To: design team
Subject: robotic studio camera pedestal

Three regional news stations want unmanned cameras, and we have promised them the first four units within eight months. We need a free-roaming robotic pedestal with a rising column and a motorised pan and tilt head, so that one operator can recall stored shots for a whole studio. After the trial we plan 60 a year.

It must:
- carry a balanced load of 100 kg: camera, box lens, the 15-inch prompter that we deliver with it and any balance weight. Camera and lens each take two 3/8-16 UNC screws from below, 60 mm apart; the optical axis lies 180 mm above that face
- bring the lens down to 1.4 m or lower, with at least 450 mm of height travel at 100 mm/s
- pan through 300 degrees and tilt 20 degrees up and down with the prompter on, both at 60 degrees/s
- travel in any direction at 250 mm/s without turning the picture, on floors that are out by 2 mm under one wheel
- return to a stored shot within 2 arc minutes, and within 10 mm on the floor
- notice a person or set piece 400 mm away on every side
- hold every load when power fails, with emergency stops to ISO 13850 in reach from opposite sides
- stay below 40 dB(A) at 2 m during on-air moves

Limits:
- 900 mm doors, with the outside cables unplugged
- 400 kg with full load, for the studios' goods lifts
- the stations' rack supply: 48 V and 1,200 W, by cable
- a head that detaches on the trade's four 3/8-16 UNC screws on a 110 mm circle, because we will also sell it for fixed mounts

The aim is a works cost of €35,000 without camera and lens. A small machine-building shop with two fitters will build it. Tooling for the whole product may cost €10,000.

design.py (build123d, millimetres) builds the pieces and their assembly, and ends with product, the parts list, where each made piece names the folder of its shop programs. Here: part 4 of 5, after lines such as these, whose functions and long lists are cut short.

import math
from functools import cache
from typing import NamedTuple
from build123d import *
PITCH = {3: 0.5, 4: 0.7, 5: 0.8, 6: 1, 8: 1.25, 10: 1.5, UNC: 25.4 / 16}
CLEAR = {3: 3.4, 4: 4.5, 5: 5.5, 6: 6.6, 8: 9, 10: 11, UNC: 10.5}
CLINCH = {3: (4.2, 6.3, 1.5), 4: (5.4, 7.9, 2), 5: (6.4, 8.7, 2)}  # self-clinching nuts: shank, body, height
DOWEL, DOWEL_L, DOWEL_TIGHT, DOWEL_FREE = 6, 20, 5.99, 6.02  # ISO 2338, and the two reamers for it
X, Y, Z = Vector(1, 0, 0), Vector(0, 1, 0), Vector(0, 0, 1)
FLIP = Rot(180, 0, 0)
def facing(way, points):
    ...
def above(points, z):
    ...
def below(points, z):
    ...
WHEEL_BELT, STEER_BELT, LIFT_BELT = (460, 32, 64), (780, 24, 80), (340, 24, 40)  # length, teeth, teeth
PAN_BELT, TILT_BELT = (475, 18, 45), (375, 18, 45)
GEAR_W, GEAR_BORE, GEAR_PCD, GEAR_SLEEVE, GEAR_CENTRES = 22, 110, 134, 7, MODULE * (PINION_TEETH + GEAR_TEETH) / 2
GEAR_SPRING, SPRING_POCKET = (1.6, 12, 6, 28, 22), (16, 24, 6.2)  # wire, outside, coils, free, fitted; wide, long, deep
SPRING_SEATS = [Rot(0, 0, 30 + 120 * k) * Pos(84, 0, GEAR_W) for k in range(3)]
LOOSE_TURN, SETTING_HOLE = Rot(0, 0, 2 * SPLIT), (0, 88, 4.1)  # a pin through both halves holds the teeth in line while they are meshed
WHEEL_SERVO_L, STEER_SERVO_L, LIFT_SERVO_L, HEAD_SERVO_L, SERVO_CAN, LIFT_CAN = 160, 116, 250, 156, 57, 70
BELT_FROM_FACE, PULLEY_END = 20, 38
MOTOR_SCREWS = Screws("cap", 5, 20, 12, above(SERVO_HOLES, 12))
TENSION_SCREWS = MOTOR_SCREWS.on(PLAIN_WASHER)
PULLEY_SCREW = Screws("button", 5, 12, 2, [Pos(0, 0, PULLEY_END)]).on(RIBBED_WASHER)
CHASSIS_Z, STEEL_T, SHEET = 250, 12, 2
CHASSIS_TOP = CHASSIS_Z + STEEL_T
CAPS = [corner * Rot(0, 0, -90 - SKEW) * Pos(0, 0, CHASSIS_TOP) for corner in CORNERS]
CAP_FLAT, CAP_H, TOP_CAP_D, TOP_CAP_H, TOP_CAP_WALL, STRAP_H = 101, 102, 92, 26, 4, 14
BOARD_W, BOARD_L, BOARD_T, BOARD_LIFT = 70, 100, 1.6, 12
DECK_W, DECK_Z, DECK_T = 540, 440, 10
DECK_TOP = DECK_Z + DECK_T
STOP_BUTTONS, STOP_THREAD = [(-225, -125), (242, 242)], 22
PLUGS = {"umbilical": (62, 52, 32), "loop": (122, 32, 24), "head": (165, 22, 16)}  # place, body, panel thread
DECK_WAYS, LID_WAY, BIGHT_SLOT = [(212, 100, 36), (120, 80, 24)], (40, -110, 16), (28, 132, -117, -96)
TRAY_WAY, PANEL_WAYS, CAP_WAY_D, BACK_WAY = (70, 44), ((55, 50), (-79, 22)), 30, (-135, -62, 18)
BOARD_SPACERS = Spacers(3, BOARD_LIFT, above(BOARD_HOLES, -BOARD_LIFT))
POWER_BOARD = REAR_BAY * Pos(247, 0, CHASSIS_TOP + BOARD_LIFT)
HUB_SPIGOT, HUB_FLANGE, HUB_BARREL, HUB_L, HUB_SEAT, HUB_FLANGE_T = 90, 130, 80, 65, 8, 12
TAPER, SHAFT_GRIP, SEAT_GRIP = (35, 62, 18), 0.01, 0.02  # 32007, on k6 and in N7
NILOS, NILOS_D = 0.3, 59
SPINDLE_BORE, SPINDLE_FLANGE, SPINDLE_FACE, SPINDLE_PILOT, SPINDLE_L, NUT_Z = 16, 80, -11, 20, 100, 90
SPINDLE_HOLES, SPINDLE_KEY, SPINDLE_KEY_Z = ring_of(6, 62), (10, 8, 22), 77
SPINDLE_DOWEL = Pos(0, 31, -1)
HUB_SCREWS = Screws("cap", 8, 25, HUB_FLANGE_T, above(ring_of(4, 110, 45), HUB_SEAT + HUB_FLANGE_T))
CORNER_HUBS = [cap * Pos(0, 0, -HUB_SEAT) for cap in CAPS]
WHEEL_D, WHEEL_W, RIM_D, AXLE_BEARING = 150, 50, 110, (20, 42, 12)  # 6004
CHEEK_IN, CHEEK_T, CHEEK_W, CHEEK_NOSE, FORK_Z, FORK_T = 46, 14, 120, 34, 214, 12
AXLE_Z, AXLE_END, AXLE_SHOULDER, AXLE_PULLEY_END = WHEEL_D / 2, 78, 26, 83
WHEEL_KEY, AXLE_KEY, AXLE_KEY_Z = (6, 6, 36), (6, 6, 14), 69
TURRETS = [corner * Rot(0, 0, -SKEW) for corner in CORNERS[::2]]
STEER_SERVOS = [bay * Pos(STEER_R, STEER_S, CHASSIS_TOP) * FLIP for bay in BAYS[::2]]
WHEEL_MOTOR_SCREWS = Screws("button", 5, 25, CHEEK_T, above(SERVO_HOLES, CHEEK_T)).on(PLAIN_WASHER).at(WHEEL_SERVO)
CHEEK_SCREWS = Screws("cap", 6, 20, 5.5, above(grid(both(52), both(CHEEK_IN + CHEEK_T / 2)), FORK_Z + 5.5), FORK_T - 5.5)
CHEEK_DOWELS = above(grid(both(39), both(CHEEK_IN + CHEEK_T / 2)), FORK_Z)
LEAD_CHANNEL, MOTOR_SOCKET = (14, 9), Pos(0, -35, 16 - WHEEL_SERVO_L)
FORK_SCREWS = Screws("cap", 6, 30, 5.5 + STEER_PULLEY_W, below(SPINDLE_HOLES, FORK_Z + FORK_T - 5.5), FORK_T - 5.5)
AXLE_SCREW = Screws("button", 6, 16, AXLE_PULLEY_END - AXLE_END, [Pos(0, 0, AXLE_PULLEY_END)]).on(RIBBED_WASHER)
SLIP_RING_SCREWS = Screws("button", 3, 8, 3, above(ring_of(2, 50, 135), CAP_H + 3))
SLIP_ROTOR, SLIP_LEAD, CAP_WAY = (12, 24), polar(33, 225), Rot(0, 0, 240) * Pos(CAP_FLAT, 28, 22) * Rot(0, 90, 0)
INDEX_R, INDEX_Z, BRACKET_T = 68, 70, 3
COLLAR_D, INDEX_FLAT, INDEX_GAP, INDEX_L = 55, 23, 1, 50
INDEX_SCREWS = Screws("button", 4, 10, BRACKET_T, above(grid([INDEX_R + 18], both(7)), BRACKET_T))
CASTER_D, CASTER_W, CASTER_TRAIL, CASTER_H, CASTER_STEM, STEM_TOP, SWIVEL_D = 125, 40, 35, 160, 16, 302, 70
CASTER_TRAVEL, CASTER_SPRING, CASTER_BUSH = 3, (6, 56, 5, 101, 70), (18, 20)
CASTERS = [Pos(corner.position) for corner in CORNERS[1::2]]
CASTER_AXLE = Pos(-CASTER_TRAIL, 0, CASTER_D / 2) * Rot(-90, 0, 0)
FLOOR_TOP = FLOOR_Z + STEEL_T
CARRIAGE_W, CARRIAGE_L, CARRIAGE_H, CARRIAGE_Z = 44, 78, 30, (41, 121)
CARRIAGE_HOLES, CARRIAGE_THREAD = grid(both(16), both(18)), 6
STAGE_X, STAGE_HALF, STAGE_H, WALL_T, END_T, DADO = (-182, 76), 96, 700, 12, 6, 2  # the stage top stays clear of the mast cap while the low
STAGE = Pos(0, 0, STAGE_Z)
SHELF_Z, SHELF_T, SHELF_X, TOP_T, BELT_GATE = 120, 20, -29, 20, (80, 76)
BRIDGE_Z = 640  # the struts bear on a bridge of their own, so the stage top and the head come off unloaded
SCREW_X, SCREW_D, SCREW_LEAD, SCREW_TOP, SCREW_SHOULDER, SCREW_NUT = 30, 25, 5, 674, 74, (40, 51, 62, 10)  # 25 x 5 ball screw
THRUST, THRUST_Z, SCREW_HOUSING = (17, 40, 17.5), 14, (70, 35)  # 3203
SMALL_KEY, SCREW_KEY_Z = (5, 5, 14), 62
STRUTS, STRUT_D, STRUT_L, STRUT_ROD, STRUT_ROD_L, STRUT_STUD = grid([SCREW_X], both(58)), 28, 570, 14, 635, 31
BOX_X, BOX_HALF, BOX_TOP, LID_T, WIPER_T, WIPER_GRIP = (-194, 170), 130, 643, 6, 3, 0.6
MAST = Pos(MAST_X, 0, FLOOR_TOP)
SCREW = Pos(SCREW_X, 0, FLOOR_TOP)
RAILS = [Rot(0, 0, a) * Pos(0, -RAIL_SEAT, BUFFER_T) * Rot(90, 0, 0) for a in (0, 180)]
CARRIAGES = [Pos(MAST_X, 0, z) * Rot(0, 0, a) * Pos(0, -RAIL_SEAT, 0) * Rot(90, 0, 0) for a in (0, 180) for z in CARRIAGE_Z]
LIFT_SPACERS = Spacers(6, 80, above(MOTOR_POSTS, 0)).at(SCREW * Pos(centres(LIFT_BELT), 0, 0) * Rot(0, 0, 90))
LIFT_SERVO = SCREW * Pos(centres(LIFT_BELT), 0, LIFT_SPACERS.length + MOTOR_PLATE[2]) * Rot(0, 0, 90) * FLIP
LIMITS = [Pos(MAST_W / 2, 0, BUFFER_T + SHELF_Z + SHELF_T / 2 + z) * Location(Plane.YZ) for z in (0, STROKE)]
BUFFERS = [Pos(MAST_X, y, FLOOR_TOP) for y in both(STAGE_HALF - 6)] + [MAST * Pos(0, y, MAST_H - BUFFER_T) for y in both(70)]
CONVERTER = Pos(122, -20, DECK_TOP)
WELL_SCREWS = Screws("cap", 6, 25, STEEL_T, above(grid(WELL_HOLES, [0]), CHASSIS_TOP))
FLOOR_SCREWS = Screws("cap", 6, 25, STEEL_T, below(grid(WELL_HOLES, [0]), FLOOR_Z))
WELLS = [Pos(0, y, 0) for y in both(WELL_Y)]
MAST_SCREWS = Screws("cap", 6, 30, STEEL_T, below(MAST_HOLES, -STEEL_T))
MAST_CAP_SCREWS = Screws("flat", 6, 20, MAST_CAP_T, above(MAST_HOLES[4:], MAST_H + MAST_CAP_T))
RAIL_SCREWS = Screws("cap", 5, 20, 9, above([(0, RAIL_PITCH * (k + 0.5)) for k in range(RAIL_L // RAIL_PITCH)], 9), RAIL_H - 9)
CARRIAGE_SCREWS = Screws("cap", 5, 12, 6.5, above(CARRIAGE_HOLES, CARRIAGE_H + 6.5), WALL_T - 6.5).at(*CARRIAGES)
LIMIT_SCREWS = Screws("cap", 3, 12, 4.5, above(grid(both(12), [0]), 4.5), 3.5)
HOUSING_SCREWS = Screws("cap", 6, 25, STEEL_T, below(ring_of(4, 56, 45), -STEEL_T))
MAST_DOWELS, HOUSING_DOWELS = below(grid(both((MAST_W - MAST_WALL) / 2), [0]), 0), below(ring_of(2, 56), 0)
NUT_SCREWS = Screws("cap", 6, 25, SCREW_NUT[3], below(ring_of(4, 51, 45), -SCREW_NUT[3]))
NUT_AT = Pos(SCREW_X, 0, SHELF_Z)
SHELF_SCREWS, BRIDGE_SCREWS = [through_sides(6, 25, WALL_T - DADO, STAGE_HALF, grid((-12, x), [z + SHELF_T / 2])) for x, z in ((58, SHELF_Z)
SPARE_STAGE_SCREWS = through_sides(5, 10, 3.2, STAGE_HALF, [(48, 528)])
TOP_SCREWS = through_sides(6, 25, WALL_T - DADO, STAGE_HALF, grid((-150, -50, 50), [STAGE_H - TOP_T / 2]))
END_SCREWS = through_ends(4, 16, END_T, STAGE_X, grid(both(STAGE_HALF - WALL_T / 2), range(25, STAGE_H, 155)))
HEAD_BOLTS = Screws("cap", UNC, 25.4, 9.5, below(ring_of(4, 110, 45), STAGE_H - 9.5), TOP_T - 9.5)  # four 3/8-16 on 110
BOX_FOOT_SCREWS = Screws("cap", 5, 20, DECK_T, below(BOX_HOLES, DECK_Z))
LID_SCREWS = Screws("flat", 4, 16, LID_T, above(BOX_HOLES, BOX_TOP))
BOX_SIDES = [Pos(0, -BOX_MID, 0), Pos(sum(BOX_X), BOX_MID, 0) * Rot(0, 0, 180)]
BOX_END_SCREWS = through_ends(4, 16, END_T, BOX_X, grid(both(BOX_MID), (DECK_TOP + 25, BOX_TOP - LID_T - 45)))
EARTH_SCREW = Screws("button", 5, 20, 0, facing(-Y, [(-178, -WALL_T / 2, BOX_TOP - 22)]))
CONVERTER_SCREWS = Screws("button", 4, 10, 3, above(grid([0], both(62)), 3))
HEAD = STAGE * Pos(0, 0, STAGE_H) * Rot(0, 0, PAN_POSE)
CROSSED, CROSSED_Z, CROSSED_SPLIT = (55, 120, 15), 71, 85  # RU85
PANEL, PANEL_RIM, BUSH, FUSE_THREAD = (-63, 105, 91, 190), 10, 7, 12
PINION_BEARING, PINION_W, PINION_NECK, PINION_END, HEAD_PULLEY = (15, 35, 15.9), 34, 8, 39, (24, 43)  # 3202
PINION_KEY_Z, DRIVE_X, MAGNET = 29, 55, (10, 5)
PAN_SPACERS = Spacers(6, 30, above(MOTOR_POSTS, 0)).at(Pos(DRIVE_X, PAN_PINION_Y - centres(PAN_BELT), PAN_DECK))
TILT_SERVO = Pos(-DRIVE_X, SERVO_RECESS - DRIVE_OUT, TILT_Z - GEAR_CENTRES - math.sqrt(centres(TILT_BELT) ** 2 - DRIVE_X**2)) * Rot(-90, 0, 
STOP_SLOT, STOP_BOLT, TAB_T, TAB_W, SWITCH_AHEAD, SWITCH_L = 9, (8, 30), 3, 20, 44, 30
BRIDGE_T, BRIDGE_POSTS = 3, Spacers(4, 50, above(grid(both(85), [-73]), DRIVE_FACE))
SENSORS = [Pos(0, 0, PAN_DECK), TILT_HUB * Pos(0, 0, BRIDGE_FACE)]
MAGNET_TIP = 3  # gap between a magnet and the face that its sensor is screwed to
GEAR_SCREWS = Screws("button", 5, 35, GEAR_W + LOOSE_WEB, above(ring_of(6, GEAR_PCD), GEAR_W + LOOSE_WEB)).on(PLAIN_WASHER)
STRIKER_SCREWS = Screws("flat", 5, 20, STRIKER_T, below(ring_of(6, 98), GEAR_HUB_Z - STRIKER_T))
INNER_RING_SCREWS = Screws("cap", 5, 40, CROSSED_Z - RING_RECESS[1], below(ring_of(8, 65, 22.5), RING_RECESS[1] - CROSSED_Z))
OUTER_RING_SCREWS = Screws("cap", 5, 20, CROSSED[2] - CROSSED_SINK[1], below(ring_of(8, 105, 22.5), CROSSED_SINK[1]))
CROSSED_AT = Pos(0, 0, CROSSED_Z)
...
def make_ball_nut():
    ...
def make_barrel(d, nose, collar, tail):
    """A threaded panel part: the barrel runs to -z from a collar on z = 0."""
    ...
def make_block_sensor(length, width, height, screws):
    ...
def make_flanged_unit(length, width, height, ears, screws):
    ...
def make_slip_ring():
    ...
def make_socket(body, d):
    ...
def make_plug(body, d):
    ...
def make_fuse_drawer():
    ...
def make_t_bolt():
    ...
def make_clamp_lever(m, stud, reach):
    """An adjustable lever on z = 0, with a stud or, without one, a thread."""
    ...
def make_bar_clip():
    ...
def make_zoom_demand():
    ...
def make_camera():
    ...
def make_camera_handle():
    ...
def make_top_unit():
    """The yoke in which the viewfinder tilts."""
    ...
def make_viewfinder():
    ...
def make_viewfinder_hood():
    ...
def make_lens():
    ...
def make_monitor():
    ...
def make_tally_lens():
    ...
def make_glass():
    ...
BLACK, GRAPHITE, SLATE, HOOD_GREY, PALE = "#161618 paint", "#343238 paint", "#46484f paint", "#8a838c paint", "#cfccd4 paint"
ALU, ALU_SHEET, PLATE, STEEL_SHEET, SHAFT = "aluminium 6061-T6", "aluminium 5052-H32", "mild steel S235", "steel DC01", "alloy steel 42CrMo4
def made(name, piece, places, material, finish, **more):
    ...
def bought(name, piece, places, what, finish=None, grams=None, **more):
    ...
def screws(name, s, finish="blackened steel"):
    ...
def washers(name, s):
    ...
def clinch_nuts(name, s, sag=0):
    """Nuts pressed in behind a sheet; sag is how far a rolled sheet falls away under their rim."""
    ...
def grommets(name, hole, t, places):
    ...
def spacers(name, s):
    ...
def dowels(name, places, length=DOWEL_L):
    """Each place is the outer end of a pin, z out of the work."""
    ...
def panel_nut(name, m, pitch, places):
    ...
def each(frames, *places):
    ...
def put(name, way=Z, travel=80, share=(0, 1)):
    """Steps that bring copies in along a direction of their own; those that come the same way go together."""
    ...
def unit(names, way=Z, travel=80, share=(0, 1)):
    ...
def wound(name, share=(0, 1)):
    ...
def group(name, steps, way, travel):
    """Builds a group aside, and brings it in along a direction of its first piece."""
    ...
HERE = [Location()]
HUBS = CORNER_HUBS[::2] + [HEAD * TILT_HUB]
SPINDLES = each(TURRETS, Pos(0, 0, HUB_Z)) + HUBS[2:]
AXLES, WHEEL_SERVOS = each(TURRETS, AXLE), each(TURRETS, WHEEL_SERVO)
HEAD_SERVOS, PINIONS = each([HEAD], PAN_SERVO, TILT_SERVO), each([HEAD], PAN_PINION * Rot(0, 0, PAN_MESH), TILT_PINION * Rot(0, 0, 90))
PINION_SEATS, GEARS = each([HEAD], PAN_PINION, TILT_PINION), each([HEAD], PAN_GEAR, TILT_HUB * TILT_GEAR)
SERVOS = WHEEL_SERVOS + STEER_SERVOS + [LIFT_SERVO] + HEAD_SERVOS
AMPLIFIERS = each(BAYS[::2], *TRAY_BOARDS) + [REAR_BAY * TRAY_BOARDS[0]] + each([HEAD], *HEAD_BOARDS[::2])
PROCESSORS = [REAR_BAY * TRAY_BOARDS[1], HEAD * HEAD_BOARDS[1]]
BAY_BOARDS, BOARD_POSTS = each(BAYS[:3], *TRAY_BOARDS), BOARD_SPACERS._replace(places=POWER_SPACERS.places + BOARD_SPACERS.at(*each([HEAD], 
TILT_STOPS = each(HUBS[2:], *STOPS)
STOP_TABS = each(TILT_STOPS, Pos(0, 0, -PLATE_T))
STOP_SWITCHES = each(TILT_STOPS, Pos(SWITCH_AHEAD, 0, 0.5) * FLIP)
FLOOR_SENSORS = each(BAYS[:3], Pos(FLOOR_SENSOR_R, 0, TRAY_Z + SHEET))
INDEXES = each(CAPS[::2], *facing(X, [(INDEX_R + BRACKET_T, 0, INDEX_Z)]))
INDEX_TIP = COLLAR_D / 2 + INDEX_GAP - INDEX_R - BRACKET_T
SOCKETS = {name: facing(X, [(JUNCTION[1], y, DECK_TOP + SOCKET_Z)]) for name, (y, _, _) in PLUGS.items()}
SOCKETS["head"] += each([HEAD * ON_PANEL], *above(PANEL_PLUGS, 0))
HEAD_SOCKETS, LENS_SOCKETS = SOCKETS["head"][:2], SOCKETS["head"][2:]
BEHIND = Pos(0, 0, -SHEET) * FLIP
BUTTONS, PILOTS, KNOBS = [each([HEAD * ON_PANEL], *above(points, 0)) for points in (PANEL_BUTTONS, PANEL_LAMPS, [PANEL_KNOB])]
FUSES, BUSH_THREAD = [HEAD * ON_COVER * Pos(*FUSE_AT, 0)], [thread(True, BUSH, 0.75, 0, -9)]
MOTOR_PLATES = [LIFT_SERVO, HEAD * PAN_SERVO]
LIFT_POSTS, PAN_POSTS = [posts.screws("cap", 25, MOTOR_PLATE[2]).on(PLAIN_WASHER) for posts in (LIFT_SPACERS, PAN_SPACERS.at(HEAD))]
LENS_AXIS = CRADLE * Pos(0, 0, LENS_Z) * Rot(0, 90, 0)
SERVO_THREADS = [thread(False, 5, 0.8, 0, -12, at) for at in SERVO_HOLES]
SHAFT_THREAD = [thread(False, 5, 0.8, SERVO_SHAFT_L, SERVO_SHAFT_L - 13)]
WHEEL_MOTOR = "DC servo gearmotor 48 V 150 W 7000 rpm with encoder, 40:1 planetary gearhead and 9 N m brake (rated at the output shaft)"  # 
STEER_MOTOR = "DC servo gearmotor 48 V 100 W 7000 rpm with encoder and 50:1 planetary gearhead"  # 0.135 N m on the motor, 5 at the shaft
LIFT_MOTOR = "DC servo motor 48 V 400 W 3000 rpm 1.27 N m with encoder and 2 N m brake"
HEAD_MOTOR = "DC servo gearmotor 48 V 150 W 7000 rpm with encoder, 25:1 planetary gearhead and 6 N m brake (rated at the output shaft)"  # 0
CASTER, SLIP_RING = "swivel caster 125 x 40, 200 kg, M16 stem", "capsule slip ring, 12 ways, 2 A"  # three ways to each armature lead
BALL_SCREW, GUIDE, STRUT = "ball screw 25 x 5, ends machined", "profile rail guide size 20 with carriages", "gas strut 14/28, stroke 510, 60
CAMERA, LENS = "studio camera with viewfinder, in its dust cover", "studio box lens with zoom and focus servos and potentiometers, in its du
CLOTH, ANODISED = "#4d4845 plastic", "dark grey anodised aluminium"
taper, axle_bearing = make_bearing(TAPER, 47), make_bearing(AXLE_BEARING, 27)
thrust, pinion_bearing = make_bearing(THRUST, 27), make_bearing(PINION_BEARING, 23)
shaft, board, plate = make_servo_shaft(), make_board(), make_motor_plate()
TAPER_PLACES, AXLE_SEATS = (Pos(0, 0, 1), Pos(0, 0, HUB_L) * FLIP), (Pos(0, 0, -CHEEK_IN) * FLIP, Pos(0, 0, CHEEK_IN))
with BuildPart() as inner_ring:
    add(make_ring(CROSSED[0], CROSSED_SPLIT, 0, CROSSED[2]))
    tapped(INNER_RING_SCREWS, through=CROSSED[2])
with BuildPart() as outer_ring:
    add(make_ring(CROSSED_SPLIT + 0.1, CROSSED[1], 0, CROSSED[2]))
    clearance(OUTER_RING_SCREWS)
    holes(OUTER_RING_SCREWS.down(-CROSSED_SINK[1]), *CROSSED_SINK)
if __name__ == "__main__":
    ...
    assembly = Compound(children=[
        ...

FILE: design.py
        *bought("Umbilical socket", make_socket(*PLUGS["umbilical"][1:]), SOCKETS["umbilical"], "keyed round socket, 2 x 40 A and 17 signal ways", "nickel", 70, threads=[thread(True, 32, 1.5, 0, -14), thread(True, 32, 1.5, 15, 3)]),  # Umbilical socket
        *panel_nut("Umbilical nut", 32, 1.5, each(SOCKETS["umbilical"], BEHIND)),  # Umbilical nut
        *bought("Umbilical plug", make_plug(*PLUGS["umbilical"][1:]), SOCKETS["umbilical"], "keyed round plug, 2 x 40 A and 17 signal ways", "#2a2a2c paint", 160, threads=[thread(False, 32, 1.5, 4, 15)]),  # Umbilical plug
        *bought("Loop socket", make_socket(*PLUGS["loop"][1:]), SOCKETS["loop"], "keyed round socket, camera multicore", "nickel", 45, threads=[thread(True, 24, 1.5, 0, -14), thread(True, 24, 1.5, 15, 3)]),  # Loop socket
        *panel_nut("Loop nut", 24, 1.5, each(SOCKETS["loop"], BEHIND)),  # Loop nut
        *bought("Loop plug", make_plug(*PLUGS["loop"][1:]), SOCKETS["loop"], "keyed round plug, camera multicore", "nickel", 90, threads=[thread(False, 24, 1.5, 4, 15)]),  # Loop plug
        *bought("Head socket", make_socket(*PLUGS["head"][1:]), HEAD_SOCKETS, "keyed round socket, 2 x 13 A and 5 signal ways", "nickel", 20, threads=[thread(True, 16, 1, 0, -14), thread(True, 16, 1, 15, 3)]),  # Head socket
        *bought("Lens socket", make_socket(*PLUGS["head"][1:]), LENS_SOCKETS, "keyed round socket, 12 ways, 3 A", "nickel", 20, threads=[thread(True, 16, 1, 0, -14), thread(True, 16, 1, 15, 3)]),  # Lens socket
        *panel_nut("Head socket nut", 16, 1, each(SOCKETS["head"], BEHIND)),  # Head socket nut
        *bought("Head plug", make_plug(*PLUGS["head"][1:]), HEAD_SOCKETS, "keyed round plug, 2 x 13 A and 5 signal ways", "#55555a paint", 40, threads=[thread(False, 16, 1, 4, 15)]),  # Head plug
        *bought("Lens plug", make_plug(*PLUGS["head"][1:]), LENS_SOCKETS, "keyed round plug, 12 ways, 3 A", "#55555a paint", 40, threads=[thread(False, 16, 1, 4, 15)]),  # Lens plug
        *bought("Stop button", make_round((0, -42), (STOP_THREAD, -42), (STOP_THREAD, 0), (29, 0), (29, 4), (20, 4), (20, 9), (38, 9, 1), (38, 14), (26, 19), (0, 20)), above(STOP_BUTTONS, DECK_TOP), "emergency stop button 22 mm, two NC contacts", "red plastic", 45, threads=[thread(True, STOP_THREAD, 1.5, 0, -20)]),  # Stop button
        *panel_nut("Stop button nut", STOP_THREAD, 1.5, below(STOP_BUTTONS, DECK_Z)),  # Stop button nut
        *bought("Converter", make_flanged_unit(60, 110, 38, (30, 136), CONVERTER_SCREWS), [CONVERTER], "DC converter 48 V to 12 V, 150 W", "aluminium", 450),  # Converter
        *screws("Converter screw", CONVERTER_SCREWS.at(CONVERTER)),  # Converter screw
        *made("Servo amplifier", board, AMPLIFIERS, "FR4", "green"),  # Servo amplifier
        *made("Motion processor", board, PROCESSORS, "FR4", "green"),  # Motion processor
        *made("Power board", make_power_board(), [POWER_BOARD], "FR4", "green"),  # Power board
        *bought("Board standoff", make_ring(3, CLINCH[3][0], 0, SHEET + BOARD_LIFT), BOARD_SPACERS.at(*BAY_BOARDS).studs().down(SHEET), "STANDOFF M3x14"),  # Board standoff
        *spacers("Board spacer", BOARD_POSTS),  # Board spacer
        *screws("Board screw", BOARD_POSTS._replace(places=BOARD_SPACERS.at(*BAY_BOARDS).places + BOARD_POSTS.places).screws("button", 6, BOARD_T), "zinc steel"),  # Board screw
        *bought("Floor sensor", make_barrel(12, 10, 17, 40), FLOOR_SENSORS, "optical contrast sensor M12, 12 V", "nickel", 30, threads=[thread(True, 12, 1, 0, -10)]),  # Floor sensor
        *bought("Floor sensor nut", make_nut(12, 18, 6), each(FLOOR_SENSORS, BEHIND), "ISO4035 M12x1"),  # Floor sensor nut
        *made("Hub", make_hub(), HUBS, ALU, "aluminium"),  # Hub
        *made("Caster post", make_caster_post(), CORNER_HUBS[1::2], ALU, "aluminium"),  # Caster post
        *screws("Hub screw", HUB_SCREWS.at(*HUBS)),  # Hub screw
        *screws("Caster post screw", HUB_SCREWS.at(*CORNER_HUBS[1::2])),  # Caster post screw
        *bought("Taper cone", taper[0], each(HUBS, *TAPER_PLACES), "tapered roller bearing 32007", "steel", 140),  # Taper cone
        *bought("Taper cup", taper[1], each(HUBS, *TAPER_PLACES), "tapered roller bearing 32007", "steel", 85),  # Taper cup
        *bought("Nilos ring", make_ring(TAPER[0] + 0.05, NILOS_D, -NILOS, 0), each(HUBS, *TAPER_PLACES), "Nilos ring for a 32007", "zinc steel", 4, material="steel"),  # Nilos ring
        *made("Spindle", make_spindle(), SPINDLES, SHAFT, "steel", threads=[thread(True, TAPER[0], 1.5, SPINDLE_L, NUT_Z - 2)]),  # Spindle
        *bought("Spindle key", make_key(SPINDLE_KEY), each(SPINDLES, key_place(TAPER[0], SPINDLE_KEY, SPINDLE_KEY_Z)), "parallel key DIN 6885 10x8x22", "steel", 12),  # Spindle key
        *dowels("Steering dowel", each(SPINDLES[:2], SPINDLE_DOWEL * FLIP * Pos(0, 0, 36)), 35),  # Steering dowel
        *dowels("Cradle dowel", each(SPINDLES[2:], SPINDLE_DOWEL * FLIP * Pos(0, 0, DOWEL_L + 1))),  # Cradle dowel
        *bought("Spindle locknut", make_locknut(TAPER[0], 52, 8), each(SPINDLES, Pos(0, 0, NUT_Z)), "self-locking shaft nut M35x1.5", "steel", 60, threads=[thread(False, TAPER[0], 1.5, 0, 8)]),  # Spindle locknut
        *made("Index collar", make_index_collar(), SPINDLES[:2], "steel C45", "blackened steel"),  # Index collar
        *made("Index bracket", make_index_bracket(), CAPS[::2], STEEL_SHEET, "zinc steel"),  # Index bracket
        *screws("Index screw", INDEX_SCREWS.at(*CAPS[::2])),  # Index screw
        *bought("Index switch", make_ring(0, 8, INDEX_TIP, INDEX_TIP + INDEX_L), INDEXES, "inductive index switch M8, 12 V, senses to 2 mm", "nickel", 15, threads=[thread(True, 8, 1, INDEX_TIP, INDEX_TIP + INDEX_L)]),  # Index switch
        *bought("Index nut", make_nut(8, 13, 4), each(INDEXES, Location(), Pos(0, 0, -BRACKET_T) * FLIP), "ISO4035 M8x1"),  # Index nut
        *bought("Slip ring", make_slip_ring(), each(CAPS[::2], Pos(0, 0, CAP_H)), SLIP_RING, "black plastic", 60),  # Slip ring
        *bought("Slip ring rotor", make_ring(0, SLIP_ROTOR[0], -SLIP_ROTOR[1], 15), each(CAPS[::2], Pos(0, 0, CAP_H)), SLIP_RING, "black plastic", 15),  # Slip ring rotor
        *bought("Rotor sleeve", make_ring(SLIP_ROTOR[0] - 0.2, SPINDLE_BORE + 0.2, -14, 0), each(SPINDLES[:2], Pos(0, 0, SPINDLE_L)), "rubber sleeve 12 x 16 x 14", "black rubber", 2, material="rubber"),  # Rotor sleeve
        *screws("Slip ring screw", SLIP_RING_SCREWS.at(*CAPS[::2])),  # Slip ring screw
        *made("Fork top", make_fork_top(), TURRETS, ALU, "aluminium"),  # Fork top
        *screws("Fork screw", FORK_SCREWS.at(*TURRETS)),  # Fork screw
        *bought("Steering pulley", make_steering_pulley(), each(TURRETS, Pos(0, 0, FORK_Z + FORK_T)), "timing pulley HTD 5M, 80 teeth, bored and drilled", "aluminium", 490),  # Steering pulley
        *made("Motor cheek", make_motor_cheek(), TURRETS, ALU, "aluminium"),  # Motor cheek
        *made("Plain cheek", make_plain_cheek(), TURRETS, ALU, "aluminium"),  # Plain cheek
        *screws("Cheek screw", CHEEK_SCREWS.at(*TURRETS)),  # Cheek screw
        *dowels("Cheek dowel", each(each(TURRETS, *CHEEK_DOWELS), Pos(0, 0, DOWEL_L / 2))),  # Cheek dowel
        *bought("Axle bearing inner", axle_bearing[0], each(AXLES, *AXLE_SEATS), "BEARING 6004"),  # Axle bearing inner
        *bought("Axle bearing outer", axle_bearing[1], each(AXLES, *AXLE_SEATS), "BEARING 6004"),  # Axle bearing outer
        *made("Axle", make_axle(), AXLES, SHAFT, "steel"),  # Axle
        *made("Axle sleeve", make_axle_sleeve(), each(AXLES, Pos(0, 0, -CHEEK_IN), Pos(0, 0, WHEEL_W / 2)), "steel C45", "blackened steel"),  # Axle sleeve
        *made("Wheel hub", make_wheel_hub(), AXLES, ALU, "aluminium"),  # Wheel hub
        *bought("Tyre", make_round((RIM_D + 0.06, -WHEEL_W / 2), (WHEEL_D, -WHEEL_W / 2, 3), (WHEEL_D, WHEEL_W / 2, 3), (RIM_D + 0.06, WHEEL_W / 2)), AXLES, "polyurethane tyre 150 x 50 x 110 for bonding to a hub", "#8a3b1e plastic", 500),  # Tyre
        *bought("Wheel key", make_key(WHEEL_KEY), each(AXLES, key_place(AXLE_BEARING[0], WHEEL_KEY, 0)), "parallel key DIN 6885 6x6x36", "steel", 10),  # Wheel key
        *bought("Axle key", make_key(AXLE_KEY), each(AXLES, key_place(AXLE_BEARING[0], AXLE_KEY, AXLE_KEY_Z)), "parallel key DIN 6885 6x6x14", "steel", 4),  # Axle key
        *bought("Axle pulley", make_pulley(WHEEL_BELT[2], (CHEEK_IN + BELT_FROM_FACE - 2, AXLE_PULLEY_END), (AXLE_SHOULDER + 1, CHEEK_IN + AXLE_BEARING[2]), AXLE_BEARING[0], AXLE_KEY, AXLE_END + 1, AXLE_SCREW), AXLES, "timing pulley HTD 5M, 64 teeth, bore 20 keyed", "aluminium", 390),  # Axle pulley
        *screws("Axle screw", AXLE_SCREW.at(*AXLES)),  # Axle screw
        *washers("Axle washer", AXLE_SCREW.at(*AXLES)),  # Axle washer
        *bought("Wheel motor", make_servo(WHEEL_SERVO_L, socket=True), WHEEL_SERVOS, WHEEL_MOTOR, BLACK, 2600, threads=SERVO_THREADS),  # Wheel motor
        *bought("Wheel motor shaft", shaft, WHEEL_SERVOS, WHEEL_MOTOR, "steel", 60, threads=SHAFT_THREAD),  # Wheel motor shaft
        *bought("Wheel motor plug", make_motor_plug(), each(WHEEL_SERVOS, MOTOR_SOCKET), "keyed latching plug Micro-Fit 3.0, 8 ways, 7 A, on the lead of the slip ring", "black plastic", 2, material="PA6"),  # Wheel motor plug
        *screws("Wheel motor screw", WHEEL_MOTOR_SCREWS.at(*TURRETS)),  # Wheel motor screw
        *washers("Wheel motor washer", WHEEL_MOTOR_SCREWS.at(*TURRETS)),  # Wheel motor washer
        *bought("Steering motor", make_servo(STEER_SERVO_L), STEER_SERVOS, STEER_MOTOR, BLACK, 1700, threads=SERVO_THREADS),  # Steering motor
        *bought("Steering motor shaft", shaft, STEER_SERVOS, STEER_MOTOR, "steel", 60, threads=SHAFT_THREAD),  # Steering motor shaft
        *screws("Steering motor screw", TENSION_SCREWS.at(*STEER_SERVOS)),  # Steering motor screw
        *washers("Steering motor washer", TENSION_SCREWS.at(*STEER_SERVOS)),  # Steering motor washer
        *bought("Pulley 32", make_motor_pulley(WHEEL_BELT[1]), WHEEL_SERVOS, "flanged timing pulley HTD 5M, 32 teeth, bore 14 keyed", "aluminium", 105),  # Pulley 32
        *bought("Pulley 24", make_motor_pulley(STEER_BELT[1]), STEER_SERVOS + [LIFT_SERVO], "flanged timing pulley HTD 5M, 24 teeth, bore 14 keyed", "aluminium", 55),  # Pulley 24
        *bought("Pulley 18", make_motor_pulley(PAN_BELT[1]), HEAD_SERVOS, "flanged timing pulley HTD 5M, 18 teeth, bore 14 keyed", "steel", 75),  # Pulley 18
        *screws("Pulley screw", PULLEY_SCREW.at(*SERVOS)),  # Pulley screw
        *washers("Pulley washer", PULLEY_SCREW.at(*SERVOS)),  # Pulley washer
        *bought("Wheel belt", make_belt(WHEEL_BELT), map(belt_place, WHEEL_SERVOS, AXLES), "toothed belt HTD 460-5M-15, steel cords", "black rubber", 32, material="rubber"),  # Wheel belt
        *bought("Steering belt", make_belt(STEER_BELT), map(belt_place, STEER_SERVOS, TURRETS), "toothed belt HTD 780-5M-15, steel cords", "black rubber", 55, material="rubber"),  # Steering belt
        *made("Caster spring", make_caster_spring(), each(CASTERS[:1], Pos(0, 0, CASTER_H)), "spring steel", "zinc steel"),  # Caster spring
        *bought("Caster washer", make_ring(17, 30, 0, CASTER_TRAVEL), each(CASTERS[1:], Pos(0, 0, CASTER_H)), "ISO7089 M16"),  # Caster washer
        *bought("Caster bush", make_ring(CASTER_STEM + 0.08, CASTER_BUSH[0] + 0.03, -CASTER_BUSH[1], 0), each(CASTERS, Pos(0, 0, CASTER_H + CASTER_TRAVEL) * FLIP, Pos(0, 0, CHASSIS_TOP + HUB_FLANGE_T)), "plain bush 16 x 18 x 20, PTFE lined", "bronze", 8, material="bronze"),  # Caster bush
        *bought("Caster stem", make_round((0, 156.1), (30.1, 156.1), (30.1, 146.1), (SWIVEL_D, 146.1), (SWIVEL_D, CASTER_H, 2), (CASTER_STEM, CASTER_H), (CASTER_STEM, STEM_TOP, 1), (0, STEM_TOP)), CASTERS, CASTER, "zinc steel", 550, threads=[thread(True, CASTER_STEM, 2, STEM_TOP, STEM_TOP - 32)]),  # Caster stem
        *bought("Caster fork", make_caster_fork(), CASTERS, CASTER, "zinc steel", 700),  # Caster fork
        *bought("Caster wheel", make_round((12.1, -21.9), (30, -21.9), (30, -12), (92, -12), (96, -CASTER_W / 2), (CASTER_D, -CASTER_W / 2, 4), (CASTER_D, CASTER_W / 2, 4), (96, CASTER_W / 2), (92, 12), (30, 12), (30, 21.9), (12.1, 21.9)), each(CASTERS, CASTER_AXLE), CASTER, "#8a3b1e plastic", 650),  # Caster wheel
        *bought("Caster nut", make_nut(CASTER_STEM, 24, 19.6), [caster * Pos(0, 0, CHASSIS_TOP + HUB_FLANGE_T + droop) for caster, droop in zip(CASTERS, (CASTER_TRAVEL, 0))], "ISO7040 M16"),  # Caster nut
        *made("Well side", make_well_side(), WELLS, PLATE, BLACK),  # Well side
        *screws("Well screw", WELL_SCREWS.at(*WELLS)),  # Well screw
        *made("Floor plate", make_floor_plate(), HERE, PLATE, BLACK),  # Floor plate
        *screws("Floor screw", FLOOR_SCREWS.at(*WELLS)),  # Floor screw
        *made("Mast", make_mast(), [MAST], ALU, "aluminium"),  # Mast
        *screws("Mast screw", MAST_SCREWS.at(MAST)),  # Mast screw
        *dowels("Column dowel", each(each([MAST], *MAST_DOWELS) + each([SCREW], *HOUSING_DOWELS), Pos(0, 0, DOWEL_L / 2))),  # Column dowel
        *made("Mast cap", make_mast_cap(), [MAST], PLATE, "zinc steel"),  # Mast cap
        *screws("Mast cap screw", MAST_CAP_SCREWS.at(MAST)),  # Mast cap screw
        *made("Buffer", make_buffer(), BUFFERS, "rubber NR", "black rubber"),  # Buffer
        *bought("Rail", make_rail(), each([MAST], *RAILS), GUIDE, "steel", 1460),  # Rail
        *screws("Rail screw", RAIL_SCREWS.at(*each([MAST], *RAILS))),  # Rail screw
        *bought("Carriage", make_carriage(), each([STAGE], *CARRIAGES), GUIDE, "steel", 300, threads=[thread(False, 5, 0.8, CARRIAGE_H, CARRIAGE_H - CARRIAGE_THREAD, at) for at in CARRIAGE_HOLES]),  # Carriage
        *screws("Carriage screw", CARRIAGE_SCREWS.at(STAGE)),  # Carriage screw
        *bought("Limit switch", make_block_sensor(34, 14, 8, LIMIT_SCREWS), each([MAST], *LIMITS), "flat inductive limit switch, 12 V, senses all metals to 5 mm", "yellow plastic", 12),  # Limit switch
        *screws("Limit screw", LIMIT_SCREWS.at(*each([MAST], *LIMITS))),  # Limit screw
        *bought("Ball screw", make_ball_screw(), [SCREW], BALL_SCREW, "steel", 2300, threads=[thread(True, THRUST[0], 1, 3, THRUST_Z)]),  # Ball screw
        *bought("Ball nut", make_ball_nut(), [STAGE * NUT_AT], BALL_SCREW, "steel", 380),  # Ball nut
        *screws("Ball nut screw", NUT_SCREWS.at(STAGE * NUT_AT)),  # Ball nut screw
        *made("Screw housing", make_screw_housing(), [SCREW], ALU, "aluminium"),  # Screw housing
        *screws("Housing screw", HOUSING_SCREWS.at(SCREW)),  # Housing screw
        *made("Thrust ring", make_thrust_ring(), [SCREW], "steel C45", "blackened steel"),  # Thrust ring
        *bought("Thrust bearing inner", thrust[0], [SCREW * Pos(0, 0, THRUST_Z)], "double-row angular contact bearing 3203-2RS", "steel", 45),  # Thrust bearing inner
        *bought("Thrust bearing outer", thrust[1], [SCREW * Pos(0, 0, THRUST_Z)], "double-row angular contact bearing 3203-2RS", "steel", 55),  # Thrust bearing outer
        *bought("Screw locknut", make_locknut(THRUST[0], 28, 6), [SCREW * Pos(0, 0, THRUST_Z) * FLIP], "self-locking shaft nut M17x1", "steel", 15, threads=[thread(False, THRUST[0], 1, 0, 6)]),  # Screw locknut
        *bought("Screw key", make_key(SMALL_KEY), [SCREW * key_place(THRUST[0], SMALL_KEY, SCREW_KEY_Z)], "parallel key DIN 6885 5x5x14", "steel", 3),  # Screw key
        *bought("Screw pulley", make_pulley(LIFT_BELT[2], (SCREW_SHOULDER - 19, SCREW_SHOULDER), (26, THRUST_Z + THRUST[2]), THRUST[0], SMALL_KEY, SCREW_SHOULDER), [SCREW], "timing pulley HTD 5M, 40 teeth, bore 17 keyed", "steel", 460),  # Screw pulley
        *bought("Lift motor", make_servo(LIFT_SERVO_L, LIFT_CAN), [LIFT_SERVO], LIFT_MOTOR, BLACK, 4200, threads=SERVO_THREADS),  # Lift motor
        *bought("Lift motor shaft", shaft, [LIFT_SERVO], LIFT_MOTOR, "steel", 60, threads=SHAFT_THREAD),  # Lift motor shaft
        *made("Motor plate", plate, MOTOR_PLATES, ALU, "aluminium"),  # Motor plate
        *screws("Motor plate screw", MOTOR_SCREWS.at(*MOTOR_PLATES)),  # Motor plate screw
        *spacers("Lift motor spacer", LIFT_SPACERS),  # Lift motor spacer
        *screws("Lift spacer screw", LIFT_POSTS),  # Lift spacer screw
        *washers("Lift spacer washer", LIFT_POSTS),  # Lift spacer washer
        *bought("Lift belt", make_belt(LIFT_BELT), [belt_place(LIFT_SERVO, SCREW)], "toothed belt HTD 340-5M-15, steel cords", "black rubber", 24, material="rubber"),  # Lift belt
        *bought("Strut cylinder", make_round((STRUT_ROD + 0.1, -STRUT_L), (STRUT_D, -STRUT_L, 2), (STRUT_D, 0, 2), (8, 0), (8, STRUT_STUD), (0, STRUT_STUD), (0, -8), (STRUT_ROD + 0.1, -8)), each([STAGE], *above(STRUTS, BRIDGE_Z)), STRUT, BLACK, 750, threads=[thread(True, 8, 1.25, STRUT_STUD, 0)]),  # Strut cylinder

        *bought("Strut rod", make_strut_rod(), above(STRUTS, FLOOR_TOP), STRUT, "chrome", 800, threads=[thread(True, 8, 1.25, 1 - STEEL_T, 0)]),  # Strut rod
        *bought("Strut nut", make_nut(8, 13, 9.2), each([STAGE], *above(STRUTS, BRIDGE_Z + SHELF_T)), "ISO7040 M8"),  # Strut nut
        *made("Strut bridge", make_strut_bridge(), [STAGE], ALU, "aluminium"),  # Strut bridge
        *screws("Strut bridge screw", BRIDGE_SCREWS.at(STAGE)),  # Strut bridge screw
        *made("Near stage side", make_near_stage_side(), [STAGE], ALU, GRAPHITE),  # Near stage side
        *made("Far stage side", make_far_stage_side(), [STAGE], ALU, GRAPHITE),  # Far stage side
        *made("Stage front", make_stage_front(), [STAGE], ALU, GRAPHITE),  # Stage front
        *made("Stage rear", make_stage_rear(), [STAGE], ALU, GRAPHITE),  # Stage rear
        *screws("Stage end screw", END_SCREWS.at(STAGE)),  # Stage end screw
        *screws("Stage spare screw", SPARE_STAGE_SCREWS.at(STAGE), "zinc steel"),  # Stage spare screw
        *made("Nut shelf", make_nut_shelf(), [STAGE], ALU, "aluminium"),  # Nut shelf
        *screws("Shelf screw", SHELF_SCREWS.at(STAGE)),  # Shelf screw
        *made("Stage top", make_stage_top(), [STAGE], ALU, GRAPHITE),  # Stage top
        *screws("Stage top screw", TOP_SCREWS.at(STAGE)),  # Stage top screw
        *screws("Head bolt", HEAD_BOLTS.at(STAGE)),  # Head bolt
        *made("Box side", make_box_side(), BOX_SIDES, ALU, GRAPHITE),  # Box side
        *screws("Box foot screw", BOX_FOOT_SCREWS.at(*BOX_SIDES)),  # Box foot screw
        *screws("Bonding screw", EARTH_SCREW.at(BOX_SIDES[0]), "zinc steel"),  # Bonding screw
        *bought("Bonding nut", make_nut(5, 8, 4.7), each(EARTH_SCREW.at(BOX_SIDES[0]).down(WALL_T), FLIP), "ISO4032 M5"),  # Bonding nut
        *made("Box end", make_box_end(), [Location(), Pos(sum(BOX_X), 0, 0) * Rot(0, 0, 180)], ALU, GRAPHITE),  # Box end
        *screws("Box end screw", BOX_END_SCREWS),  # Box end screw
        *made("Box lid", make_box_lid(), HERE, ALU, GRAPHITE),  # Box lid
        *screws("Box lid screw", LID_SCREWS.at(*BOX_SIDES)),  # Box lid screw
        *bought("Lid grommet", make_round((14, -LID_T, 0.6), (LID_WAY[2] - 0.6, -LID_T), (LID_WAY[2] + 0.1, 1 - LID_T), (LID_WAY[2] + 0.1, 0), (20, 0), (20, 2, 0.8), (14, 2, 1)), above([LID_WAY[:2]], BOX_TOP), "flared nylon bush for a 16 mm hole, bore 14", "black plastic", 1, material="PA6"),  # Lid grommet
        *made("Wiper", make_wiper(), HERE, "felt", "black felt"),  # Wiper
        *made("Pan ring", make_pan_ring(), [HEAD], ALU, "aluminium"),  # Pan ring
        *made("Gear wheel", make_gear_wheel(), GEARS, "acetal (POM)", "white plastic"),  # Gear wheel
        *made("Loose gear", make_loose_gear(), each(GEARS, LOOSE_TURN), "acetal (POM)", "white plastic"),  # Loose gear
        *made("Gear spring", make_gear_spring(), each(each(GEARS, *SPRING_SEATS), Pos(0, -GEAR_SPRING[4] / 2, 0) * Rot(-90, 0, 0)), "spring steel", "zinc steel"),  # Gear spring
        *bought("Gear sleeve", make_ring(CLEAR[5], GEAR_SLEEVE, -GEAR_SCREWS.grip, -GEAR_SCREWS.washer[2]), GEAR_SCREWS.at(*GEARS).places, "compression limiter 7 x 5.5 x 27", "zinc steel", 3, material="steel"),  # Gear sleeve
        *screws("Gear screw", GEAR_SCREWS.at(*GEARS)),  # Gear screw
        *washers("Gear washer", GEAR_SCREWS.at(*GEARS)),  # Gear washer
        *bought("Pan bearing inner", inner_ring.part, [HEAD * CROSSED_AT], "crossed roller bearing RU85, sealed", "steel", 350, threads=threads_for(INNER_RING_SCREWS, CROSSED[2])),  # Pan bearing inner
        *bought("Pan bearing outer", outer_ring.part, [HEAD * CROSSED_AT], "crossed roller bearing RU85, sealed", "steel", 650),  # Pan bearing outer
        *screws("Inner ring screw", INNER_RING_SCREWS.at(HEAD * CROSSED_AT)),  # Inner ring screw
        *screws("Outer ring screw", OUTER_RING_SCREWS.at(HEAD * CROSSED_AT)),  # Outer ring screw
        *made("Pan plate", make_pan_plate(), [HEAD], ALU, "aluminium"),  # Pan plate
        *made("Pinion", make_pinion(), PINIONS, SHAFT, "steel"),  # Pinion
        *bought("Pinion bearing inner", pinion_bearing[0], PINIONS, "double-row angular contact bearing 3202-2RS", "steel", 30),  # Pinion bearing inner
        *bought("Pinion bearing outer", pinion_bearing[1], PINIONS, "double-row angular contact bearing 3202-2RS", "steel", 40),  # Pinion bearing outer
        *screws("Retainer screw", RETAINER_SCREWS.at(*PINION_SEATS)),  # Retainer screw
        *washers("Retainer washer", RETAINER_SCREWS.at(*PINION_SEATS)),  # Retainer washer
        *bought("Pinion key", make_key(SMALL_KEY), each(PINIONS, key_place(PINION_BEARING[0], SMALL_KEY, PINION_KEY_Z)), "parallel key DIN 6885 5x5x14", "steel", 3),  # Pinion key
        *bought("Pinion pulley", make_pulley(PAN_BELT[2], HEAD_PULLEY, (22, PINION_BEARING[2]), PINION_BEARING[0], SMALL_KEY, PINION_END + 1, PINION_SCREW), PINIONS, "timing pulley HTD 5M, 45 teeth, bore 15 keyed", "aluminium", 195),  # Pinion pulley
        *screws("Pinion screw", PINION_SCREW.at(*PINIONS)),  # Pinion screw
        *washers("Pinion washer", PINION_SCREW.at(*PINIONS)),  # Pinion washer
        *bought("Head motor", make_servo(HEAD_SERVO_L), HEAD_SERVOS, HEAD_MOTOR, BLACK, 2300, threads=SERVO_THREADS),  # Head motor
        *bought("Head motor shaft", shaft, HEAD_SERVOS, HEAD_MOTOR, "steel", 60, threads=SHAFT_THREAD),  # Head motor shaft
        *bought("Pan belt", make_belt(PAN_BELT), [belt_place(HEAD_SERVOS[0], PINIONS[0])], "toothed belt HTD 475-5M-15, steel cords", "black rubber", 33, material="rubber"),  # Pan belt
        *bought("Tilt belt", make_belt(TILT_BELT), [belt_place(HEAD_SERVOS[1], PINIONS[1])], "toothed belt HTD 375-5M-15, steel cords", "black rubber", 26, material="rubber"),  # Tilt belt
        *spacers("Pan motor spacer", PAN_SPACERS.at(HEAD)),  # Pan motor spacer
        *screws("Pan spacer screw", PAN_POSTS),  # Pan spacer screw
        *washers("Pan spacer washer", PAN_POSTS),  # Pan spacer washer
        *screws("Tilt motor screw", TENSION_SCREWS.at(HEAD * TILT_SERVO)),  # Tilt motor screw
        *washers("Tilt motor washer", TENSION_SCREWS.at(HEAD * TILT_SERVO)),  # Tilt motor washer
        *made("Gear hub", make_gear_hub(), SPINDLES[2:], ALU, "aluminium"),  # Gear hub
        *made("Striker", make_striker(), SPINDLES[2:], PLATE, "zinc steel"),  # Striker
        *screws("Striker screw", STRIKER_SCREWS.at(SPINDLES[2])),  # Striker screw
        *made("Tilt stop", make_tilt_stop(), TILT_STOPS, PLATE, "zinc steel"),  # Tilt stop
        *made("Stop buffer", make_stop_buffer(), TILT_STOPS, "rubber NR", "black rubber"),  # Stop buffer
        *made("Stop tab", make_stop_tab(), STOP_TABS, PLATE, "zinc steel"),  # Stop tab
        *bought("Stop bolt", make_hexagon_screw(*STOP_BOLT, 13, 5.3), each(STOP_TABS, Pos(0, 0, -TAB_T) * FLIP), "ISO4017 M{}x{}".format(*STOP_BOLT)),  # Stop bolt
        *bought("Tilt switch", make_ring(0, 8, 0, SWITCH_L), STOP_SWITCHES, "inductive limit switch M8, 12 V, normally closed, senses to 2 mm", "nickel", 10, threads=[thread(True, 8, 1, 0, SWITCH_L)]),  # Tilt switch
        *bought("Tilt switch nut", make_nut(8, 13, 4), each(STOP_TABS, Pos(SWITCH_AHEAD, 0, -TAB_T) * FLIP), "ISO4035 M8x1"),  # Tilt switch nut
        *made("Magnet holder", make_magnet_holder(), SPINDLES[2:], ALU, "aluminium"),  # Magnet holder
        *made("Sensor bridge", make_sensor_bridge(), HUBS[2:], ALU, "aluminium"),  # Sensor bridge
        *spacers("Bridge spacer", BRIDGE_POSTS.at(HUBS[2])),  # Bridge spacer
        *screws("Bridge spacer screw", BRIDGE_POSTS.at(HUBS[2]).screws("flat", 10, BRIDGE_T)),  # Bridge spacer screw
        *bought("Magnet", make_ring(0, MAGNET[0], 0, MAGNET[1]), each(each([HEAD], *SENSORS), Pos(0, 0, -MAGNET_TIP - MAGNET[1])), "MAGNET 10x5"),  # Magnet
        *bought("Angle sensor", make_flanged_unit(22, 18, 7, (38, 12), SENSOR_SCREWS), each([HEAD], *SENSORS), "absolute magnetic encoder, 16 bit, 5 V", "black plastic", 10),  # Angle sensor
        *screws("Sensor screw", SENSOR_SCREWS.at(*each([HEAD], *SENSORS))),  # Sensor screw
        *made("Post plate", make_post_plate(), [HEAD], ALU, GRAPHITE),  # Post plate
        *made("Drive plate", make_drive_plate(), [HEAD], ALU, "aluminium"),  # Drive plate
        *screws("Post foot screw", POST_FOOT_SCREWS.at(HEAD)),  # Post foot screw
        *made("Rear post side", make_rear_post_side(), [HEAD], ALU, GRAPHITE),  # Rear post side
        *made("Front post side", make_front_post_side(), [HEAD], ALU, GRAPHITE),  # Front post side
        *screws("Post side screw", POST_SIDE_SCREWS._replace(places=POST_SIDE_SCREWS.places + DRIVE_SIDE_SCREWS.places + FOOT_SIDE_SCREWS.places).at(HEAD)),  # Post side screw
        *made("Pan skirt", make_pan_skirt(), [HEAD], ALU_SHEET, GRAPHITE),  # Pan skirt
        *screws("Skirt screw", SKIRT_SCREWS.at(HEAD)),  # Skirt screw
        *made("Pan lid", make_pan_lid(), [HEAD], ALU_SHEET, GRAPHITE),  # Pan lid
        *spacers("Pan lid spacer", PAN_LID_SPACERS.at(HEAD)),  # Pan lid spacer
        *screws("Pan lid screw", PAN_LID_SPACERS.at(HEAD).screws("button", 10, SHEET)),  # Pan lid screw
        *made("Pan floor", make_pan_floor(), [HEAD], ALU_SHEET, GRAPHITE),  # Pan floor
        *spacers("Pan floor spacer", PAN_FLOOR_SPACERS.at(HEAD)),  # Pan floor spacer
        *screws("Pan floor screw", PAN_FLOOR_SPACERS.at(HEAD).screws("button", 10, SHEET)),  # Pan floor screw
        *made("Arch", make_arch(), [HEAD], ALU_SHEET, SLATE),  # Arch
        *made("Arch face", make_arch_face(), [HEAD], ALU_SHEET, SLATE),  # Arch face
        *screws("Arch screw", ARCH_SCREWS.at(HEAD)),  # Arch screw
        *made("Lower cover", make_lower_cover(), [HEAD], ALU_SHEET, GRAPHITE),  # Lower cover
        *screws("Lower cover screw", LOWER_COVER_SCREWS.at(HEAD), "zinc steel"),  # Lower cover screw
        *made("Upper cover", make_upper_cover(), [HEAD], ALU_SHEET, SLATE),  # Upper cover
        *screws("Upper cover screw", UPPER_COVER_SCREWS.at(HEAD), "zinc steel"),  # Upper cover screw
        *made("Name plate", make_name_plate(), [HEAD * NAME_AT], ALU_SHEET, "#ece6c8 paint"),  # Name plate
        *made("Connector panel", make_connector_panel(), [HEAD * ON_COVER], ALU_SHEET, PALE),  # Connector panel
        *screws("Panel screw", PANEL_SCREWS.at(HEAD * ON_COVER), "zinc steel"),  # Panel screw
        *clinch_nuts("Panel screw nut", PANEL_SCREWS.at(HEAD * ON_COVER)),  # Panel screw nut
        *bought("Panel button", make_round((0, -16), (BUSH, -16), (BUSH, 0), (10, 0), (10, 2), (6, 2), (6, 7, 1), (0, 7)), BUTTONS, "push button 12 V 0.1 A, with leads", "black plastic", 2, threads=BUSH_THREAD),  # Panel button
        *bought("Panel lamp", make_round((0, -14), (BUSH, -14), (BUSH, 0), (10, 0), (10, 3, 1.5), (0, 3)), PILOTS, "LED indicator 12 V 5 mA, with leads", "#33333c plastic", 2, threads=BUSH_THREAD),  # Panel lamp
        *bought("Panel knob", make_round((0, -14), (BUSH, -14), (BUSH, 0), (17, 0), (15, 16, 1.5), (0, 16)), KNOBS, "rotary address switch with knob", "#2a6fa8 plastic", 8, threads=BUSH_THREAD),  # Panel knob
        *panel_nut("Panel nut", BUSH, 0.75, each(BUTTONS + PILOTS + KNOBS, BEHIND)),  # Panel nut
        *bought("Fuse drawer", make_fuse_drawer(), FUSES, "panel fuse drawer with 10 A fuse", "#3c3c42 plastic", 15, threads=[thread(True, FUSE_THREAD, 1, 0, -10)]),  # Fuse drawer
        *panel_nut("Fuse drawer nut", FUSE_THREAD, 1, each(FUSES, BEHIND)),  # Fuse drawer nut
        *made("Cradle", make_cradle(), [CRADLE], ALU, ANODISED),  # Cradle
        *screws("Cradle screw", CRADLE_SCREWS.at(CRADLE)),  # Cradle screw
        *made("Riser", make_riser(), [CRADLE], ALU, ANODISED),  # Riser
        *bought("Riser screw", make_shoulder_screw(), RISER_SCREWS.at(CRADLE).places, "shoulder screw ISO 7379, 10 x 10, M8", "blackened steel", 21, material="steel", threads=[thread(True, RISER_SCREWS.m, PITCH[RISER_SCREWS.m], -RISER_SCREWS.grip, -RISER_SCREWS.length)]),  # Riser screw
        *screws("Riser lock screw", RISER_LOCKS.at(CRADLE)),  # Riser lock screw
        *bought("Height screw", make_hexagon_screw(JACK_D, JACK_L, 16, 6.4), [CRADLE * JACK], f"ISO4017 M{JACK_D}x{JACK_L}"),  # Height screw
        *bought("Height screw washer", make_ring(*JACK_WASHER[:2], -JACK_WASHER[2], 0), [CRADLE * JACK], "washer ISO 7092, 10.5 x 18 x 1.6", "zinc steel", 2, material="steel"),  # Height screw washer
        *bought("Height screw nut", make_nut(JACK_D, 16, 11.4), each([CRADLE], *below([(JACK_X, JACK_Y)], -JACK_EAR[1] - RISER_PLAY)), f"ISO7040 M{JACK_D}"),  # Height screw nut
        *made("Platform", make_platform(), [CRADLE], ALU, ANODISED),  # Platform
        *screws("Platform screw", PLATFORM_SCREWS.at(CRADLE)),  # Platform screw
        *made("Glide strip", make_glide_strip(), [CRADLE, CRADLE * Rot(0, 0, 180)], "PTFE", "white plastic"),  # Glide strip
        *made("Slide", make_slide(), [CRADLE], ALU, ANODISED),  # Slide
        *bought("Slide bolt", make_t_bolt(), each([CRADLE], *above(SLIDE_BOLTS, LOAD_Z - BOLT_HEAD[1])), "T-head bolt with square neck M10 x 48", "blackened steel", 40, threads=[thread(True, 10, 1.5, -48, -20)]),  # Slide bolt
        *bought("Slide lever", make_clamp_lever(10, 0, 66), [CRADLE * place * Rot(0, 0, -turn) for place, turn in zip(below(SLIDE_BOLTS, PLATFORM_Z), LEVER_TURNS)], "adjustable clamp lever M10, female", "chrome", 110, threads=[thread(False, 10, 1.5, 0, 20)]),  # Slide lever
        *made("Balance weight", make_balance_weight(), [CRADLE], PLATE, BLACK),  # Balance weight
        *screws("Weight screw", WEIGHT_SCREWS.at(CRADLE)),  # Weight screw
        *screws("Trim stud", TRIM_STUD.at(CRADLE)),  # Trim stud
        *made("Bar clamp", make_bar_clamp(), [CRADLE * BAR], ALU, GRAPHITE),  # Bar clamp
        *screws("Bar clamp screw", BAR_CLAMP_SCREWS.at(CRADLE * BAR)),  # Bar clamp screw
        *bought("Bar lever", make_clamp_lever(6, BAR_LEVER.length, 40), [CRADLE * BAR * Pos(0, -22, -28) * Rot(90, 0, 0) * Rot(0, 0, 125)], "adjustable clamp lever M6 x 42", "chrome", 50, threads=[thread(True, 6, 1, -BAR_LEVER.length, 0)]),  # Bar lever
        *made("Rear bar", make_rear_bar(), [CRADLE * BAR], "stainless steel 304", "stainless steel"),  # Rear bar
        *bought("Bar plug", make_round((0, -15), (BAR_D - 2 * BAR_WALL + 0.08, -15), (BAR_D - 2 * BAR_WALL + 0.08, 0), (BAR_D, 0), (BAR_D, 3), (20, 4), (20, 26, 2), (0, 26)), [CRADLE * BAR * Pos(BAR_X[1], 0, 0) * Rot(0, 90, 0)], "ribbed tube end plug 28 x 2", "#5c5248 plastic", 15),  # Bar plug
        *bought("Cable clip", make_bar_clip(), each([CRADLE * BAR], *[Pos(x, 0, 0) for x in BAR_CLIPS]), "cable clip for a 28 mm bar", "black plastic", 20),  # Cable clip
        *bought("Zoom demand", make_zoom_demand(), [CRADLE * BAR * Pos(DEMAND_X, 0, 0)], "zoom demand with bar clamp", "black plastic", 250),  # Zoom demand
        *bought("Camera", make_camera(), [CRADLE], CAMERA, CLOTH, 16000, threads=threads_for(CAMERA_SCREWS, 14)),  # Camera
        *bought("Camera handle", make_camera_handle(), [CRADLE], CAMERA, "black plastic", 600),  # Camera handle
        *bought("Camera top unit", make_top_unit(), [CRADLE], CAMERA, "#85817f plastic", 700),  # Camera top unit
        *bought("Viewfinder", make_viewfinder(), [CRADLE * FINDER_AT], CAMERA, PALE, 900),  # Viewfinder
        *bought("Viewfinder hood", make_viewfinder_hood(), [CRADLE * FINDER_AT], CAMERA, "black plastic", 140),  # Viewfinder hood
        *screws("Camera screw", CAMERA_SCREWS.at(CRADLE)),  # Camera screw
        *bought("Lens", make_lens(), [CRADLE], LENS, CLOTH, 13000, threads=threads_for(LENS_SCREWS, 14)),  # Lens
        *bought("Zoom ring", make_ring(110, 150, -25, 25), [LENS_AXIS * Pos(0, 0, LENS_RINGS[0])], LENS, "black plastic", 900),  # Zoom ring
        *bought("Focus group", make_round((0, -25), (70, -22), (110, -16), (126, -25), (150, -25), (150, 25), (0, 25)), [LENS_AXIS * Pos(0, 0, LENS_RINGS[1])], LENS, "#1a2238 plastic", 2100),  # Focus group
        *screws("Lens screw", LENS_SCREWS.at(CRADLE)),  # Lens screw
        *made("Prompter back", make_prompter_back(), [CRADLE], ALU, BLACK),  # Prompter back
        *grommets("Prompter grommet", BACK_WAY[2], BACK_T, each([CRADLE], *facing(-X, [(BACK_X, *BACK_WAY[:2])]))),  # Prompter grommet
        *screws("Prompter back screw", BACK_SCREWS.at(CRADLE)),  # Prompter back screw
        *screws("Cloth screw", CLOTH_SCREWS.at(CRADLE), "zinc steel"),  # Cloth screw
        *made("Monitor frame", make_monitor_frame(), [CRADLE], ALU_SHEET, GRAPHITE),  # Monitor frame
        *screws("Monitor frame screw", FRAME_SCREWS.at(CRADLE)),  # Monitor frame screw
        *bought("Monitor", make_monitor(), [CRADLE], "prompter monitor, 15 inch, 12 V 60 W", "#55575f paint", 11000, threads=threads_for(MONITOR_SCREWS, 11) + threads_for(MONITOR_CASE_SCREW, 11)),  # Monitor
        *screws("Monitor screw", MONITOR_SCREWS.at(CRADLE), "zinc steel"),  # Monitor screw
        *screws("Monitor case screw", MONITOR_CASE_SCREW.at(CRADLE), "zinc steel"),  # Monitor case screw
        *made("Shroud", make_shroud(), [CRADLE], ALU_SHEET, "#aaa6b2 paint"),  # Shroud
        *screws("Shroud screw", SHROUD_SCREWS.at(CRADLE)),  # Shroud screw
        *made("Hood", make_hood(), [CRADLE], ALU_SHEET, HOOD_GREY),  # Hood
        *made("Glass rail", make_glass_rail(), each([CRADLE], *GLASS_RAILS), "acetal (POM)", "black plastic"),  # Glass rail
        *bought("Glass channel", make_glass_channel(), each([CRADLE], *GLASS_RAILS), "EPDM glazing channel for 4 mm glass, cut to length", "black rubber", 12, material="rubber EPDM"),  # Glass channel
        *screws("Hood screw", HOOD_SCREWS.at(*each([CRADLE], *GLASS_RAILS)), "zinc steel"),  # Hood screw
        *bought("Prompter glass", make_glass(), [CRADLE * GLASS_AT], "beam-splitter glass 376 x 362 x 4", "clear", 1360, material="glass"),  # Prompter glass
        *bought("Tally lamp", make_flanged_unit(52, 48, 42, (76, 16), TALLY_SCREWS), [CRADLE * TALLY_AT], "tally lamp 12 V 2 W", "#b9b0aa plastic", 120),  # Tally lamp
        *bought("Tally lens", make_tally_lens(), [CRADLE * TALLY_AT], "tally lamp 12 V 2 W", "red plastic", 6),  # Tally lens
        *screws("Tally screw", TALLY_SCREWS.at(CRADLE * TALLY_AT)),  # Tally screw
        *clinch_nuts("Tally nut", TALLY_SCREWS.at(CRADLE * TALLY_AT)),  # Tally nut
    ])

    def washed(name, share=(0, 1)):
        """A set of screws, each with its washer."""
        return put(f"{name} washer", travel=20, share=share) + put(f"{name} screw", share=share)

    def pressed(name, share=(0, 1)):
        return put(name, travel=20, share=share)

    def wheel_unit(k):
        two, three = (k, 2), (k, 3)
        top = put("Fork top", share=two) + put("Steering pulley", share=two) + put("Spindle", share=three) + put("Steering dowel", share=two) + put("Fork screw", share=two) + put("Nilos ring", Z, 120, (2 * k, 6))
        wheel = put("Wheel hub", share=two) + put("Tyre", share=two)
        bearing = ("Axle bearing inner", "Axle bearing outer")
        cheek = put("Motor cheek", share=two) + unit(bearing, -Z, share=(2 * k + 1, 4))
        return (put("Plain cheek", share=two) + unit(bearing, -Z, share=(2 * k, 4)) + put("Axle", -Z, 160, two) + put("Axle sleeve", Z, 150, (2 * k, 4)) + put("Wheel key", share=two)
                + group(f"wheel {k + 1}", wheel, Z, 130) + put("Axle sleeve", Z, 80, (2 * k + 1, 4)) + group(f"motor cheek {k + 1}", cheek, Y, 60) + put("Axle key", share=two)
                + put("Axle pulley", share=two) + washed("Axle", two) + unit(("Wheel motor", "Wheel motor shaft"), -Z, 170, two) + washed("Wheel motor", two)
                + put("Pulley 32", share=two) + washed("Pulley", (k, 7)) + wound("Wheel belt", two) + put("Cheek dowel", share=two) + group(f"fork top {k + 1}", top, Z, 40) + put("Cheek screw", share=two)
                + put("Wheel motor plug", travel=10, share=two))

    def hub(k):
        rings = ("Taper cone", "Taper cup")
        return put("Hub", share=(k, 3)) + unit(rings, -Z, share=(2 * k, 6)) + unit(rings, -Z, share=(2 * k + 1, 6))

    def boards(names, first, count):
        return [step for name, share in names for step in put(name, share=share)] + [step for k in range(first, first + count) for step in put("Board screw", share=(k, 10))]

    def tray(k, *names):
        three = (k, 3)
        fittings = put("Board standoff", -Z, 20, three) + pressed("Tray grommet", three) + put("Floor sensor", share=three) + put("Floor sensor nut", share=three) + boards(names, 2 * k, 2) if names else []
        return group(f"tray {k + 1}", put("Tray", share=(k, 4)) + pressed("Lip nut", (k, 4)) + pressed("Tray nut", (k, 4)) + fittings, -Z, 260)

    def pinion(k):
        two = (k, 2)
        return (unit(("Pinion bearing inner", "Pinion bearing outer"), -Z, share=two) + washed("Retainer", two) + put("Pinion", -Z, share=two) + put("Pinion key", travel=12, share=two)
                + put("Pinion pulley", share=two) + washed("Pinion", two))

    def socket(name, nut, share=(0, 1)):
        return put(name, share=share) + put(nut, travel=20, share=share)

    def split_gear(k):
        two = (k, 2)
        return put("Gear wheel", share=two) + put("Gear spring", -Y, 20, two) + put("Loose gear", share=two) + put("Gear sleeve", share=two) + washed("Gear", two)

    def cable_clamp(name, share=(0, 1)):
        return put(name, share=share) + washed(name, share)

    AMP, CPU = "Servo amplifier", "Motion processor"
    # Clinch nuts and standoffs are pressed in before their sheet is coated
    order = put("Chassis") + pressed("Chassis grommet") + put("Upright") + put("Deck wall") + put("Upright screw") + put("Well side", -Z) + put("Well screw")
    order += (group("front guard", put("Front guard") + pressed("Lift guard nut", (0, 2)), Z, 200) + group("rear guard", put("Rear guard") + pressed("Lift guard nut", (1, 2)) + pressed("Guard grommet"), Z, 200)
              + put("Lift guard screw", travel=30))
    for k in (0, 1):
        two, three = (k, 2), (k, 3)
        order += (group(f"steering hub {k + 1}", hub(k), Z, 60) + put("Hub screw", share=three) + group(f"wheel unit {k + 1}", wheel_unit(k), -Z, 150) + put("Nilos ring", -Z, share=(2 * k + 1, 6)) + put("Spindle key", travel=20, share=three)
                  + put("Index collar", share=two) + put("Spindle locknut", share=three) + unit(("Steering motor", "Steering motor shaft"), -Z, share=two) + washed("Steering motor", two)
                  + put("Pulley 24", share=three) + washed("Pulley", (2 + k, 7)) + group(f"caster post {k + 1}", put("Caster post", share=two) + put("Caster bush", travel=30, share=two), Z, 130)
                  + put("Caster post screw", share=two) + put(("Caster spring", "Caster washer")[k], -Z) + unit(("Caster stem", "Caster fork", "Caster wheel"), -Z, 160, two) + put("Caster nut", share=two))
    mast = put("Mast")
